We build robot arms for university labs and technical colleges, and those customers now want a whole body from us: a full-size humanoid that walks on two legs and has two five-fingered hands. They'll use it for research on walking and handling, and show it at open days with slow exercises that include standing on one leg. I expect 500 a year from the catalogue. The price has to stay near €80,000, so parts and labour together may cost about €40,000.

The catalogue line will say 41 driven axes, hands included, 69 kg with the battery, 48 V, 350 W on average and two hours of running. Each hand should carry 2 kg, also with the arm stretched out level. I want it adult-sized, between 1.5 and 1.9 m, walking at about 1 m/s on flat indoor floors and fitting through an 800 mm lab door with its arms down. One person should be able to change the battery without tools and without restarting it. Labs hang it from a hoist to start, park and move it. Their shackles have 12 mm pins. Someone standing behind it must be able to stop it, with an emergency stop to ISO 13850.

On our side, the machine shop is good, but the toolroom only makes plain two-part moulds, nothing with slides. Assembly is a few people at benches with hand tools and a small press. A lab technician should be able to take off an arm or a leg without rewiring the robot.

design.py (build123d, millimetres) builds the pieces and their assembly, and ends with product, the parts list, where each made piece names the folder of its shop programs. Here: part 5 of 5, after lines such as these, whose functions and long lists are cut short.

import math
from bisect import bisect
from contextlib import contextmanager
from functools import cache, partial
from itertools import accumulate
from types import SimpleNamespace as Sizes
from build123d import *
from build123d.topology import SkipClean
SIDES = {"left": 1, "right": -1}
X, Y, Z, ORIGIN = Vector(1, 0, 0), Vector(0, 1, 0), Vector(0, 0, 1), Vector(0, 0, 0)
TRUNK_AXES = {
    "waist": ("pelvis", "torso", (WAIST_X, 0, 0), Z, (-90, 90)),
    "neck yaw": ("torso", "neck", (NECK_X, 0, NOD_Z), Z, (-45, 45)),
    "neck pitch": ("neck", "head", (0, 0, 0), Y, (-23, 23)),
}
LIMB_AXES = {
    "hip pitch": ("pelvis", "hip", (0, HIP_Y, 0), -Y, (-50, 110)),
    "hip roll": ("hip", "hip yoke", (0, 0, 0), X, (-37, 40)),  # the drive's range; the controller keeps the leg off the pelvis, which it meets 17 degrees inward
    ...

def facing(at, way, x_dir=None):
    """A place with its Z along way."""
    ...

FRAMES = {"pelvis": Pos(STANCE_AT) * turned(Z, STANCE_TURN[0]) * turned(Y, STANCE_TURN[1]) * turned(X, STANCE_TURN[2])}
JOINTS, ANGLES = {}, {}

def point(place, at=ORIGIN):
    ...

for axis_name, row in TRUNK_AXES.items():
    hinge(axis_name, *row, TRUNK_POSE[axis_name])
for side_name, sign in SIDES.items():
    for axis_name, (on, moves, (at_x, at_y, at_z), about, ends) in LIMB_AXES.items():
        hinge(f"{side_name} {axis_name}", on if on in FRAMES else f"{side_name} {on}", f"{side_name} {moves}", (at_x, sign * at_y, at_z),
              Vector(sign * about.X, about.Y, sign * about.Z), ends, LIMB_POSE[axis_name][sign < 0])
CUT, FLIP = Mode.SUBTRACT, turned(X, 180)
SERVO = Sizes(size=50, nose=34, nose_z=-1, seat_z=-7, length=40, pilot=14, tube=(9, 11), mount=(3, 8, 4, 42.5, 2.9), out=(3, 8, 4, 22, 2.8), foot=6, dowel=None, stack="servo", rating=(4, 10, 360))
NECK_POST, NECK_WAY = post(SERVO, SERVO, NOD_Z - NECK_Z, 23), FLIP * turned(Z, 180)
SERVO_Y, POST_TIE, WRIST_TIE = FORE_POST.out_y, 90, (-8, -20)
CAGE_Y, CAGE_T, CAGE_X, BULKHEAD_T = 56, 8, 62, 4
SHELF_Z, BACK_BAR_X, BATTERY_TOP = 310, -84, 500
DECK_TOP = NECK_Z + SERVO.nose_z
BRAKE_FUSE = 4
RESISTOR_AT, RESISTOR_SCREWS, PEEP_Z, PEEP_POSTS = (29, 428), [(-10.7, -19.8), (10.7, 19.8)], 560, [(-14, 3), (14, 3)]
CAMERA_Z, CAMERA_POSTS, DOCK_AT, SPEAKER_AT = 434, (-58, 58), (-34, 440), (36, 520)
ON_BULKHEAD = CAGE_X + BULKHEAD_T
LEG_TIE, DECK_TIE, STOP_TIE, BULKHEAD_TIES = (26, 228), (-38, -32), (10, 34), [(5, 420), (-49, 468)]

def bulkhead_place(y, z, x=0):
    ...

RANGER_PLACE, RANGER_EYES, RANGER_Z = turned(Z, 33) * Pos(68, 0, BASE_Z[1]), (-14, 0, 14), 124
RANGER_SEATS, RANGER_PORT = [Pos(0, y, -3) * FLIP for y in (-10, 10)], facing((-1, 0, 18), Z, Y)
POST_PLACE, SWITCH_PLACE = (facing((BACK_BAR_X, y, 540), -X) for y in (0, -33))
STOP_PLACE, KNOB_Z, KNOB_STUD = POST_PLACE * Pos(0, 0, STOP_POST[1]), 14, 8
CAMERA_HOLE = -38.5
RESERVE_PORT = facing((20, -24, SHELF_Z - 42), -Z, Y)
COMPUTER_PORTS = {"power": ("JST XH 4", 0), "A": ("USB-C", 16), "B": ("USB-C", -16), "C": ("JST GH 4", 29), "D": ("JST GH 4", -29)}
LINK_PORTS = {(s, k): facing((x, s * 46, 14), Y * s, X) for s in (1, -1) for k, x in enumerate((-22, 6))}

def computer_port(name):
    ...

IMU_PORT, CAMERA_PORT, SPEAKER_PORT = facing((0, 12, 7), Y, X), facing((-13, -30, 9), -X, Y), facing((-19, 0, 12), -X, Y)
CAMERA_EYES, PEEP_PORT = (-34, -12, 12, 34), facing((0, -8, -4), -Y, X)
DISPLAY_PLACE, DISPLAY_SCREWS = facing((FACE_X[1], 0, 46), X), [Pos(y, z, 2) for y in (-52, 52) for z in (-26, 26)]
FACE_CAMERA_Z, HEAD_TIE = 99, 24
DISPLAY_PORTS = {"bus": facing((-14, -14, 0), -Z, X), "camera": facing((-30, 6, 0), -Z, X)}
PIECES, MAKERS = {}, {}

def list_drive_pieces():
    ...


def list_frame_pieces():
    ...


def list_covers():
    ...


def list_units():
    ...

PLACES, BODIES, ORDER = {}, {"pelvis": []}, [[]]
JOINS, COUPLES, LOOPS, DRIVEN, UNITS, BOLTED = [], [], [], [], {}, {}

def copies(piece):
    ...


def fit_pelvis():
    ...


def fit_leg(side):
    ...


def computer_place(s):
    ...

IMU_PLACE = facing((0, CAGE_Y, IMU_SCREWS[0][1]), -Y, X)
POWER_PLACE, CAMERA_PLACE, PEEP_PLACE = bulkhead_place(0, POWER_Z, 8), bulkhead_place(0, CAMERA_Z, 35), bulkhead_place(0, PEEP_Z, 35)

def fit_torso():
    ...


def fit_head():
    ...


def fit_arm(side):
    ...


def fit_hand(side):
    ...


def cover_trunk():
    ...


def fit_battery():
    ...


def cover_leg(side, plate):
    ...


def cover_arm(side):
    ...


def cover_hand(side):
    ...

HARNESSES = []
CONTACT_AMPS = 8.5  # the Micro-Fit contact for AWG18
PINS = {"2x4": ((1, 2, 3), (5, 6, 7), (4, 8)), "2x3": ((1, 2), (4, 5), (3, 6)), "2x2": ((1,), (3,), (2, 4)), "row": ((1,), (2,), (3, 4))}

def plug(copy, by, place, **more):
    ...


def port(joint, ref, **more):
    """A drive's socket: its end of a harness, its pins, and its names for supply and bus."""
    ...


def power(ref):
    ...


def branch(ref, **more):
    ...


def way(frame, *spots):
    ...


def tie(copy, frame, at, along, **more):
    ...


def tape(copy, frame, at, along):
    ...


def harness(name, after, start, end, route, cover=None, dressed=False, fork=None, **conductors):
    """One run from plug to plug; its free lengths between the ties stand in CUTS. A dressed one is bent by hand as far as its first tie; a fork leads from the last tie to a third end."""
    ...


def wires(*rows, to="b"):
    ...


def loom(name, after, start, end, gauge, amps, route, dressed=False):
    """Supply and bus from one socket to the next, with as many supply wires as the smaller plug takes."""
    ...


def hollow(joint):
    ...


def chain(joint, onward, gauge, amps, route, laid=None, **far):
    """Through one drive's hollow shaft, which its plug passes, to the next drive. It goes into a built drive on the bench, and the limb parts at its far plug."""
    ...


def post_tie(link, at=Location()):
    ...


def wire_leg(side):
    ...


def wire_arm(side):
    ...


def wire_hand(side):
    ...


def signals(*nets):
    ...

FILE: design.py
def wire_trunk():
    torso, last, head = FRAMES["torso"], "Depth camera-1", FRAMES["head"]
    names = {1: "Motion computer-1", -1: "Perception computer-1"}
    computer = lambda s, name: plug(names[s], COMPUTER_PORTS[name][0], torso * computer_place(s) * computer_port(name), keyed="label")
    underside = lambda s, k: plug(names[s], "JST GH 4", torso * computer_place(s) * LINK_PORTS[s, k], keyed="label")
    on_bulkhead = lambda y, z, by=tie: by("Bulkhead-1", torso, (ON_BULKHEAD + 2, y, z), Z)
    supply = lambda net, size, amps: wires((net, 2, 2, f"{size} red silicone", amps), ("GND", 1, 1, f"{size} black silicone", amps))
    harness("battery lead", last, plug("Battery dock-1", "lead", torso * bulkhead_place(*DOCK_AT, 12), pitch=7), power("J1"), way(torso, (104, -34, 425), (118, -32, 385)), wires=supply("PACK", "AWG12", 30))
    harness("reserve lead", last, plug("Reserve pack-1", "XT30", torso * RESERVE_PORT), power("J2"), way(torso, (20, -24, 244), (45, -34, 250), (76, -34, 258), (104, -37, 294), (106, -39, 309)), dressed=True, wires=supply("RESERVE", "AWG16", 12))
    harness("brake lead", last, plug("Brake resistor-1", "lead", torso * bulkhead_place(*RESISTOR_AT) * facing((0, -25, 8), -Y), pitch=4), power("J15"), way(torso, (84, 31, 388), (100, 34, 376)),
            wires=wires(("DUMP", 1, 1, "AWG18 white silicone", BRAKE_FUSE), ("FEED", 2, 2, "AWG18 white silicone", BRAKE_FUSE)))
    loom("waist loom", last, branch("J5", amps=CONTACT_AMPS), port("waist", "J1", amps=CONTACT_AMPS), 18, 5, way(torso, (101, 0, 293), (99, 0, 277), (72, 0, 245), (58, 0, 171)), dressed=True)
    for (side, s), ref in zip(SIDES.items(), ("J9", "J10")):
        harness(f"{side} computer supply", last, power(ref), computer(s, "power"), way(torso, (98, s * 66, 350), (82, s * 78, 380)),
                wires=wires(*[(net, k, k, f"AWG22 {colour} silicone", 1.5) for k, (net, colour) in enumerate([("+12V", "red")] * 2 + [("GND", "black")] * 2, 1)]))
    harness("leg buses", last, power("J11"), computer(1, "C"), way(torso, (88, 67, 361), (72, 77, 357)), cover="twisted", wires=signals("CAN1H", "CAN1L", "CAN2H", "CAN2L"))
    harness("arm buses", last, power("J12"), computer(1, "D"), way(torso, (90, 49, 372), (84, 68, 404)), cover="twisted", wires=signals("CAN3H", "CAN3L", "CAN4H", "CAN4L"))
    harness("computer link", last, underside(1, 0), underside(-1, 0), way(torso, (-32, 74, 280), (-28, 52, 256), (-28, -52, 256), (-32, -74, 280)), cover="twisted", wires=signals("TX+", "TX-", "RX+", "RX-"))
    harness("inertial lead", last, underside(1, 1), plug("Inertial unit-1", "JST GH 4", torso * IMU_PLACE * IMU_PORT), way(torso, (-4, 72, 285), (0, 52, 255)), wires=signals("+5V", "GND", "TXD", "RXD"))
    harness("range lead", last, underside(-1, 1), plug("Range sensor-1", "JST GH 4", torso * RANGER_PLACE * RANGER_PORT),
            way(torso, (-4, -72, 285), (-2, -52, 264)) + tape("Reserve pack-1", torso, (-2, -8, SHELF_Z - 43.6), Y) + way(torso, (14, 12, 250), (32, 40, 215))
            + tape("Torso side-1", torso, (27, CAGE_Y - 1.6, 190), -Z) + way(torso, (40, 48, 165)), wires=signals("+5V", "GND", "TXD", "RXD"))
    harness("chest camera lead", last, computer(-1, "D"), plug("Chest camera-1", "JST GH 4", torso * PEEP_PLACE * PEEP_PORT),
            way(torso, (62, -84, 364), (70, -86, 400)) + on_bulkhead(-69, 452, tape) + way(torso, (84, -52, 490), (92, -38, 518), (96, -8, 530)), cover="twisted", wires=signals("+5V", "GND", "D+", "D-"))
    harness("lamp lead", last, power("J14"), {"board": "Lamp-1", "ref": "J1", "keyed": "label"}, way(torso, (90, -17, 372), (72, -10, 410)) + on_bulkhead(-9, 432, tape) + way(torso, (76, -14, 458), (100, -40, 468)), wires=signals("LAMP", "GND"))
    button = lambda copy, by, place: plug(copy, by, torso * place * Pos(0, 0, -16) * FLIP, pitch=2)
    harness("stop lead", last, {**power("J13"), "fitted_in_place": True}, button("Stop button-1", "lead", STOP_PLACE),
            way(torso, (89, 21, 371), (76, 10, 395)) + on_bulkhead(*BULKHEAD_TIES[0]) + on_bulkhead(-8, 484, tape) + way(torso, (64, -6, 512), (50, 14, 517), (37, 32, 552))
            + tie("Neck deck-1", torso, (*STOP_TIE, DECK_TOP - 10), -X) + way(torso, (-32, 31, 558), (-50, 5, 542), (-74, 0, 540)),
            fork=way(torso, (-28, 27, 556), (-38, 0, 550), (-48, -23, 542)) + [button("Main switch-1", "solder", SWITCH_PLACE)],
            wires=signals("STOPA", "RUN", "STOPB", "RUN") + wires(*[(net, 4 + k, k, f"AWG26 {colour} silicone", 0.01) for k, (net, colour) in enumerate((("GND", "black"), ("ENABLE", "brown")), 1)], to="c"))
    harness("speaker lead", last, computer(-1, "C"), plug("Speaker-1", "JST PH 2", torso * bulkhead_place(*SPEAKER_AT) * SPEAKER_PORT),
            way(torso, (68, -76, 416), (74, -64, 435)) + on_bulkhead(-62, 480, tape) + way(torso, (74, -53, 498), (78, -42, 516), (78, -20, 520)), wires=signals("SPEAKER+", "SPEAKER-"))
    usb = [{"kind": "USB robot cable", "d": 3, "from": "a", "to": "b", "amps": 0.7}]
    harness("depth camera cable", last, computer(-1, "A"), plug(last, "USB-C", torso * CAMERA_PLACE * CAMERA_PORT), way(torso, (100, -72, 402)), cables=usb)
    loom("neck loom", last, branch("J8"), port("neck yaw", "J1"), 24, 1, way(torso, (108, 36, 328), (100, 52, 375)) + on_bulkhead(52, 446, tape) + way(torso, (72, 36, 474)) + on_bulkhead(11, 499, tape) + way(torso, (66, 8, 528), (44, 2, 542)))
    chain("neck yaw", "neck pitch", 24, 1, post_tie("neck", NECK_WAY))
    display = lambda by, name: plug("Face display-1", by, head * DISPLAY_PLACE * DISPLAY_PORTS[name])
    loom("face loom", "Face display-1", port("neck pitch", "J2"), (display("Nano-Fit 2x2", "bus"), PINS["2x2"], "+48V", "CAN"), 24, 0.2,
         hollow("neck pitch") + way(head, (5, 31, 0)) + tie("Head frame-1", head, (HEAD_TIE, SERVO_Y + SERVO.foot + 1.8, 0), X) + way(head, (39, 31, 12), (34, 16, 29), (35, -8, 32)))
    harness("face camera cable", "Face display-1", computer(-1, "B"), display("USB-C", "camera"), way(torso, (78, -72, 374), (76, -58, 400), (72, -54, 440)) + on_bulkhead(*BULKHEAD_TIES[1])
            + on_bulkhead(-49, 512, tape) + way(torso, (71, -44, 530), (62, -36, 545), (20, -48, 552), (-20, -51, 562)) + tie("Neck deck-1", torso, (*DECK_TIE, DECK_TOP - 9.7), Y) + way(torso, (CAMERA_HOLE, -12, 564), (CAMERA_HOLE, 3, 574), (-33, 0, 620)) + way(head, (-36, -8, 10), (-10, -26, 48)), cables=usb)

CUTS = {
    "battery lead": [106], "reserve lead": [136], "waist loom": [158], "computer supply": [100], "leg buses": [65], "arm buses": [105], "computer link": [295], "inertial lead": [120],
    "brake lead": [60], "range lead": [130, 115, 68], "chest camera lead": [120, 140], "lamp lead": [85, 105], "stop lead": [75, 67, 132, 132, 122], "speaker lead": [100, 105], "depth camera cable": [90], "neck loom": [145, 78, 80], "neck pitch loom": [95, 21], "face loom": [75, 95],
    "face camera cable": [130, 44, 160, 258], "leg loom": [121, 234], "hip roll loom": [190, 80], "hip yaw loom": [135, 60], "knee loom": [145, 22], "ankle pitch loom": [175, 95],
    "ankle roll loom": [100, 120], "arm loom": [161, 75], "shoulder roll loom": [155, 65], "arm twist loom": [102, 45], "elbow loom": [125, 85], "forearm twist loom": [90, 29],
    "wrist pitch loom": [115, 21], "wrist bend loom": [70, 33], "hand loom": [80, 42], "index lead": [24], "middle lead": [20], "ring lead": [20], "little lead": [24], "thumb lead": [75],
    "thumb base lead": [75]}


def harnesses():
    wire_trunk()
    for side in SIDES:
        wire_leg(side)
        wire_arm(side)
        wire_hand(side)
    return HARNESSES


def build_robot():
    list_drive_pieces()
    list_frame_pieces()
    list_covers()
    list_units()
    fit_pelvis()
    fit_torso()
    fit_head()
    cover_trunk()
    for side in SIDES:
        cover_leg(side, fit_leg(side).plate)
        fit_arm(side)
        cover_arm(side)
        fit_hand(side)
        cover_hand(side)
    fit_battery()


LEG_AXES, ARM_AXES = list(LIMB_AXES)[:6], list(LIMB_AXES)[6:]
HAND_AXES = [f"{side} thumb swing" for side in SIDES]
SHOWN = [*TRUNK_AXES, *(f"{side} {axis}" for side in SIDES for axis in LIMB_AXES), *HAND_AXES]


def stance(seconds, trunk=(), legs=((), ()), arms=((), ()), thumbs=()):
    """A step of the show."""
    angles = dict([*zip(TRUNK_AXES, trunk), *zip(HAND_AXES, thumbs)])
    for side, leg, arm in zip(SIDES, legs, arms):
        angles.update({f"{side} {axis}": angle for axis, angle in [*zip(LEG_AXES, leg), *zip(ARM_AXES, arm)]})
    return {"move": {joint: round(angles.get(joint, ANGLES[joint]) - ANGLES[joint], 2) for joint in SHOWN}, "seconds": seconds}


def show():
    lifted, standing = (47, 22, 10, 96, 42, 0), (33, -8, 5, 63.6, 31.4, 11.4)
    return [stance(1.0, (30, 30, -8), (lifted, ()), ((40, 60, -40, 105, -95, 15, 35), (80, 40, -70, 30, -30, -20, -40)), thumbs=(25, 25)),
            stance(0.7, (5, 10, 0), (standing, ()), [(50, 25, -20, 100, -20, 0, 0)] * 2, thumbs=(25, 25)),
            stance(1.0, (0, 0, -5), (standing, (80, 20, 10, 105, -10, 0)), ((10, 45, -42, 40, -60, 10, -40), (100, 30, -20, 75, -20, 20, -10))),
            stance(0.9, (-10, -20, -5), (standing, (72, 22, 20, 25, 35, 0)), [(20, 82, 0, 20, 0, 0, -45)] * 2),
            stance(1.1, (-28, -25, 0), (standing, ()), [(75, 22, -40, 35, -50, 5, -50)] * 2, thumbs=(25, 25)),
            stance(0.7, legs=(lifted, ())), stance(0.7)]


if __name__ == "__main__":
    build_robot()
    assembly = Compound(children=[
        *copies("Torso base"),  # Torso base
        *copies("Front plate 105 deep"),  # Front plate 105 deep
        *copies("Crossed roller outer ring 105"),  # Crossed roller outer ring 105
        *copies("Crossed roller inner ring 105"),  # Crossed roller inner ring 105
        *copies("Outer shim 105"),  # Outer shim 105
        *copies("Inner shim 105"),  # Inner shim 105
        *copies("Pin ring 105"),  # Pin ring 105
        *copies("Cycloid carrier 105"),  # Cycloid carrier 105
        *copies("Output flange 105"),  # Output flange 105
        *copies("Grooved pin 4x12"),  # Grooved pin 4x12
        *copies("Bearing 6804 outer ring"),  # Bearing 6804 outer ring
        *copies("Bearing 6804 inner ring"),  # Bearing 6804 inner ring
        *copies("Cable tube large"),  # Cable tube large
        *copies("Housing 105"),  # Housing 105
        *copies("Seal wall 105"),  # Seal wall 105
        *copies("Shaft seal large"),  # Shaft seal large
        *copies("Grooved pin 2x8"),  # Grooved pin 2x8
        *copies("Stator 105"),  # Stator 105
        *copies("End shield 105"),  # End shield 105
        *copies("Rotor shaft 105"),  # Rotor shaft 105
        *copies("Rotor 105"),  # Rotor 105
        *copies("Rotor encoder ring large"),  # Rotor encoder ring large
        *copies("Screw M3x8"),  # Screw M3x8
        *copies("Eccentric 105"),  # Eccentric 105
        *copies("Screw M3x12"),  # Screw M3x12
        *copies("Output encoder ring large"),  # Output encoder ring large
        *copies("Driver board large"),  # Driver board large
        *copies("Screw M2.5x8"),  # Screw M2.5x8
        *copies("Drive cap 105"),  # Drive cap 105
        *copies("Screw M3x10"),  # Screw M3x10
        *copies("Screw M5x25"),  # Screw M5x25
        *copies("Range sensor"),  # Range sensor
        *copies("Pelvis deck"),  # Pelvis deck
        *copies("Screw M6x20"),  # Screw M6x20
        *copies("Pelvis side"),  # Pelvis side
        *copies("Front plate 125"),  # Front plate 125
        *copies("Crossed roller outer ring 125"),  # Crossed roller outer ring 125
        *copies("Crossed roller inner ring 125"),  # Crossed roller inner ring 125
        *copies("Outer shim 125"),  # Outer shim 125
        *copies("Inner shim 125"),  # Inner shim 125
        *copies("Ring gear 125"),  # Ring gear 125
        *copies("Planet carrier 125"),  # Planet carrier 125
        *copies("Output flange 125"),  # Output flange 125
        *copies("Housing 125"),  # Housing 125
        *copies("Seal wall 125"),  # Seal wall 125
        *copies("Stator 125"),  # Stator 125
        *copies("End shield 125"),  # End shield 125
        *copies("Rotor shaft 125"),  # Rotor shaft 125
        *copies("Rotor 125"),  # Rotor 125
        *copies("Sun gear 125"),  # Sun gear 125
        *copies("Drive cap 125"),  # Drive cap 125
        *copies("Screw M5x16"),  # Screw M5x16
        *copies("Pelvis tie"),  # Pelvis tie
        *copies("Battery shelf"),  # Battery shelf
        *copies("Reserve pack"),  # Reserve pack
        *copies("Screw M4x12"),  # Screw M4x12
        *copies("Torso side"),  # Torso side
        *copies("Inertial unit"),  # Inertial unit
        *copies("Screw M4x16"),  # Screw M4x16
        *copies("Back bar"),  # Back bar
        *copies("Stop post"),  # Stop post
        *copies("Screw M3x16"),  # Screw M3x16
        *copies("Neck deck"),  # Neck deck
        *copies("Servo case"),  # Servo case
        *copies("Servo output"),  # Servo output
        *copies("Stop button"),  # Stop button
        *copies("Main switch"),  # Main switch
        *copies("Bulkhead"),  # Bulkhead
        *copies("Dowel 6x18"),  # Dowel 6x18
        *copies("Motion computer"),  # Motion computer
        *copies("Shoulder barrel"),  # Shoulder barrel
        *copies("Front plate 80"),  # Front plate 80
        *copies("Crossed roller outer ring 80"),  # Crossed roller outer ring 80
        *copies("Crossed roller inner ring 80"),  # Crossed roller inner ring 80
        *copies("Outer shim 80"),  # Outer shim 80
        *copies("Inner shim 80"),  # Inner shim 80
        *copies("Circular spline 80"),  # Circular spline 80
        *copies("Flexspline 80"),  # Flexspline 80
        *copies("Output flange 80"),  # Output flange 80
        *copies("Bearing 6802 outer ring"),  # Bearing 6802 outer ring
        *copies("Bearing 6802 inner ring"),  # Bearing 6802 inner ring
        *copies("Cable tube small"),  # Cable tube small
        *copies("Housing 80"),  # Housing 80
        *copies("Seal wall 80"),  # Seal wall 80
        *copies("Shaft seal small"),  # Shaft seal small
        *copies("Stator 80"),  # Stator 80
        *copies("End shield 80"),  # End shield 80
        *copies("Rotor shaft 80"),  # Rotor shaft 80
        *copies("Rotor 80"),  # Rotor 80
        *copies("Rotor encoder ring small"),  # Rotor encoder ring small
        *copies("Wave generator 80"),  # Wave generator 80
        *copies("Screw M2.5x12"),  # Screw M2.5x12
        *copies("Output encoder ring small"),  # Output encoder ring small
        *copies("Driver board small"),  # Driver board small
        *copies("Drive cap 80"),  # Drive cap 80
        *copies("Screw M2.5x10"),  # Screw M2.5x10
        *copies("Screw M3x20"),  # Screw M3x20
        *copies("Perception computer"),  # Perception computer
        *copies("Standoff M3x8"),  # Standoff M3x8
        *copies("Standoff M3x35"),  # Standoff M3x35
        *copies("Standoff M3x40"),  # Standoff M3x40
        *copies("Power board"),  # Power board
        *copies("Battery dock"),  # Battery dock
        *copies("Speaker"),  # Speaker
        *copies("Lamp"),  # Lamp
        *copies("Brake resistor"),  # Brake resistor
        *copies("Chest camera"),  # Chest camera
        *copies("Depth camera"),  # Depth camera
        *copies("Standoff M3x70"),  # Standoff M3x70
        *copies("Armhole liner"),  # Armhole liner
        *copies("Neck bracket"),  # Neck bracket
        *copies("Collar"),  # Collar
        *copies("Head frame"),  # Head frame
        *copies("Face plate"),  # Face plate
        *copies("Face display"),  # Face display
        *copies("Visor"),  # Visor
        *copies("Pillar M3x25"),  # Pillar M3x25
        *copies("Screw M3x25"),  # Screw M3x25
        *copies("Head shell left"),  # Head shell left
        *copies("Head shell right"),  # Head shell right
        *copies("Eye lens"),  # Eye lens
        *copies("Pelvis shell back"),  # Pelvis shell back
        *copies("Pelvis shell front"),  # Pelvis shell front
        *copies("Pillar M3x60"),  # Pillar M3x60
        *copies("Belt shell back"),  # Belt shell back
        *copies("Belt shell front"),  # Belt shell front
        *copies("Chest plate"),  # Chest plate
        *copies("Pillar M3x40"),  # Pillar M3x40
        *copies("Pillar M3x50"),  # Pillar M3x50
        *copies("Chest yoke"),  # Chest yoke
        *copies("Pillar M3x30"),  # Pillar M3x30
        *copies("Light guide"),  # Light guide
        *copies("Camera window"),  # Camera window
        *copies("Waist shell back"),  # Waist shell back
        *copies("Waist shell front"),  # Waist shell front
        *copies("Back cover"),  # Back cover
        *copies("Stop knob"),  # Stop knob
        *copies("Hip bracket"),  # Hip bracket
        *copies("Front plate 105"),  # Front plate 105
        *copies("Pin ring 105 slow"),  # Pin ring 105 slow
        *copies("Cycloid carrier 105 slow"),  # Cycloid carrier 105 slow
        *copies("Eccentric 105 slow"),  # Eccentric 105 slow
        *copies("Hip drum"),  # Hip drum
        *copies("Bearing 6004 outer ring"),  # Bearing 6004 outer ring
        *copies("Bearing 6004 inner ring"),  # Bearing 6004 inner ring
        *copies("Hip yoke"),  # Hip yoke
        *copies("Dowel 5x14"),  # Dowel 5x14
        *copies("Hip strap"),  # Hip strap
        *copies("Thigh head"),  # Thigh head
        *copies("Thigh frame"),  # Thigh frame
        *copies("Knee bearing outer ring"),  # Knee bearing outer ring
        *copies("Knee bearing inner ring"),  # Knee bearing inner ring
        *copies("Knee spacer"),  # Knee spacer
        *copies("Knee crank"),  # Knee crank
        *copies("Shoulder screw 8x12"),  # Shoulder screw 8x12
        *copies("Shank frame"),  # Shank frame
        *copies("Driver board ankle"),  # Driver board ankle
        *copies("Ankle crank"),  # Ankle crank
        *copies("Knee lever cheek"),  # Knee lever cheek
        *copies("Thrust washer"),  # Thrust washer
        *copies("Knee cheek"),  # Knee cheek
        *copies("Knee shaft"),  # Knee shaft
        *copies("Set screw"),  # Set screw
        *copies("Knee link"),  # Knee link
        *copies("Joint ring 15"),  # Joint ring 15
        *copies("Joint ball 15"),  # Joint ball 15
        *copies("End washer 20"),  # End washer 20
        *copies("Countersunk screw"),  # Countersunk screw
        *copies("Ankle fork leg"),  # Ankle fork leg
        *copies("Ankle cradle"),  # Ankle cradle
        *copies("Heel upright"),  # Heel upright
        *copies("Screw M4x14"),  # Screw M4x14
        *copies("Instep upright"),  # Instep upright
        *copies("Pivot bush"),  # Pivot bush
        *copies("Shoulder screw 10x10"),  # Shoulder screw 10x10
        *copies("Ankle rod"),  # Ankle rod
        *copies("Joint ring 12"),  # Joint ring 12
        *copies("Joint ball 12"),  # Joint ball 12
        *copies("End washer 16"),  # End washer 16
        *copies("Shim ring"),  # Shim ring
        *copies("Rod pin"),  # Rod pin
        *copies("Foot plate"),  # Foot plate
        *copies("Screw M5x12"),  # Screw M5x12
        *copies("Left hip cover back"),  # Left hip cover back
        *copies("Left hip cover front"),  # Left hip cover front
        *copies("Knee apron"),  # Knee apron
        *copies("Thigh cover back"),  # Thigh cover back
        *copies("Thigh cover front"),  # Thigh cover front
        *copies("Knee bumper"),  # Knee bumper
        *copies("Shank cover left"),  # Shank cover left
        *copies("Shank plate"),  # Shank plate
        *copies("Knee disc"),  # Knee disc
        *copies("Shank cover right"),  # Shank cover right
        *copies("Toe cap"),  # Toe cap
        *copies("Pillar M3x45"),  # Pillar M3x45
        *copies("Heel cap"),  # Heel cap
        *copies("Sole"),  # Sole
        *copies("Shoulder bracket"),  # Shoulder bracket
        *copies("Shoulder drum"),  # Shoulder drum
        *copies("Bearing 6800 outer ring"),  # Bearing 6800 outer ring
        *copies("Bearing 6800 inner ring"),  # Bearing 6800 inner ring
        *copies("Shoulder yoke"),  # Shoulder yoke
        *copies("Front plate 65"),  # Front plate 65
        *copies("Crossed roller outer ring 65"),  # Crossed roller outer ring 65
        *copies("Crossed roller inner ring 65"),  # Crossed roller inner ring 65
        *copies("Outer shim 65"),  # Outer shim 65
        *copies("Inner shim 65"),  # Inner shim 65
        *copies("Circular spline 65"),  # Circular spline 65
        *copies("Flexspline 65"),  # Flexspline 65
        *copies("Output flange 65"),  # Output flange 65
        *copies("Housing 65"),  # Housing 65
        *copies("Seal wall 65"),  # Seal wall 65
        *copies("Stator 65"),  # Stator 65
        *copies("End shield 65"),  # End shield 65
        *copies("Rotor shaft 65"),  # Rotor shaft 65
        *copies("Rotor 65"),  # Rotor 65
        *copies("Wave generator 65"),  # Wave generator 65
        *copies("Drive cap 65"),  # Drive cap 65
        *copies("Dowel 3x10"),  # Dowel 3x10
        *copies("Shoulder strap"),  # Shoulder strap
        *copies("Upper arm frame"),  # Upper arm frame
        *copies("Screw M3x18"),  # Screw M3x18
        *copies("Elbow yoke"),  # Elbow yoke
        *copies("Driver board forearm"),  # Driver board forearm
        *copies("Screw M3x14"),  # Screw M3x14
        *copies("Forearm frame"),  # Forearm frame
        *copies("Wrist link"),  # Wrist link
        *copies("Shoulder cover back"),  # Shoulder cover back
        *copies("Shoulder cover front"),  # Shoulder cover front
        *copies("Shoulder ring"),  # Shoulder ring
        *copies("Upper arm cover left"),  # Upper arm cover left
        *copies("Upper arm cover right"),  # Upper arm cover right
        *copies("Elbow cover left"),  # Elbow cover left
        *copies("Elbow cover right"),  # Elbow cover right
        *copies("Pillar M3x20"),  # Pillar M3x20
        *copies("Forearm cover left"),  # Forearm cover left
        *copies("Forearm cover right"),  # Forearm cover right
        *copies("Wrist cover left"),  # Wrist cover left
        *copies("Left palm frame"),  # Left palm frame
        *copies("Hand board"),  # Hand board
        *copies("Thumb bush"),  # Thumb bush
        *copies("Thumb base"),  # Thumb base
        *copies("Thumb"),  # Thumb
        *copies("Push link"),  # Push link
        *copies("Dowel 2x12"),  # Dowel 2x12
        *copies("Pusher case"),  # Pusher case
        *copies("Pusher rod"),  # Pusher rod
        *copies("Dowel 2x4"),  # Dowel 2x4
        *copies("Dowel 3x20"),  # Dowel 3x20
        *copies("Thumb spindle"),  # Thumb spindle
        *copies("Swing motor"),  # Swing motor
        *copies("Swing shaft"),  # Swing shaft
        *copies("Fingertip"),  # Fingertip
        *copies("Curl link"),  # Curl link
        *copies("Dowel 2x10"),  # Dowel 2x10
        *copies("Phalanx"),  # Phalanx
        *copies("Dowel 3x18"),  # Dowel 3x18
        *copies("Dowel 2x20"),  # Dowel 2x20
        *copies("Wrist cover right"),  # Wrist cover right
        *copies("Wrist cap"),  # Wrist cap
        *copies("Left hand back"),  # Left hand back
        *copies("Left hand palm"),  # Left hand palm
        *copies("Screw M3x6"),  # Screw M3x6
        *copies("Right hip cover back"),  # Right hip cover back
        *copies("Right hip cover front"),  # Right hip cover front
        *copies("Right palm frame"),  # Right palm frame
        *copies("Right hand back"),  # Right hand back
        *copies("Right hand palm"),  # Right hand palm
        *copies("Latch case"),  # Latch case
        *copies("Latch bolt"),  # Latch bolt
        *copies("Battery"),  # Battery
        *copies("Battery door"),  # Battery door
    ])
    product = {
        "name": "Full-size humanoid robot", "yearly": 500, "balances": True,
        "pieces": {name: PIECES[name] for name in PLACES}, "bodies": BODIES, "joins": JOINS,
        "tolerances": {"together": [["Torso side", "Torso base"]]},
        "joints": list(JOINTS.values()), "loops": LOOPS, "couples": COUPLES, "drives": DRIVEN,
        "tools": [{"on": f"{side.capitalize()} palm frame-1", "at": point(FRAMES[f"{side} hand"], (0, -30 * s, -110)), "payload_kg": 2} for side, s in SIDES.items()],
        "harnesses": harnesses(), "order": ORDER[0], "show": show(),
        "spec": {"grams": 69000, "volts": 48, "watts": 350, "run_hours": 2},
    }
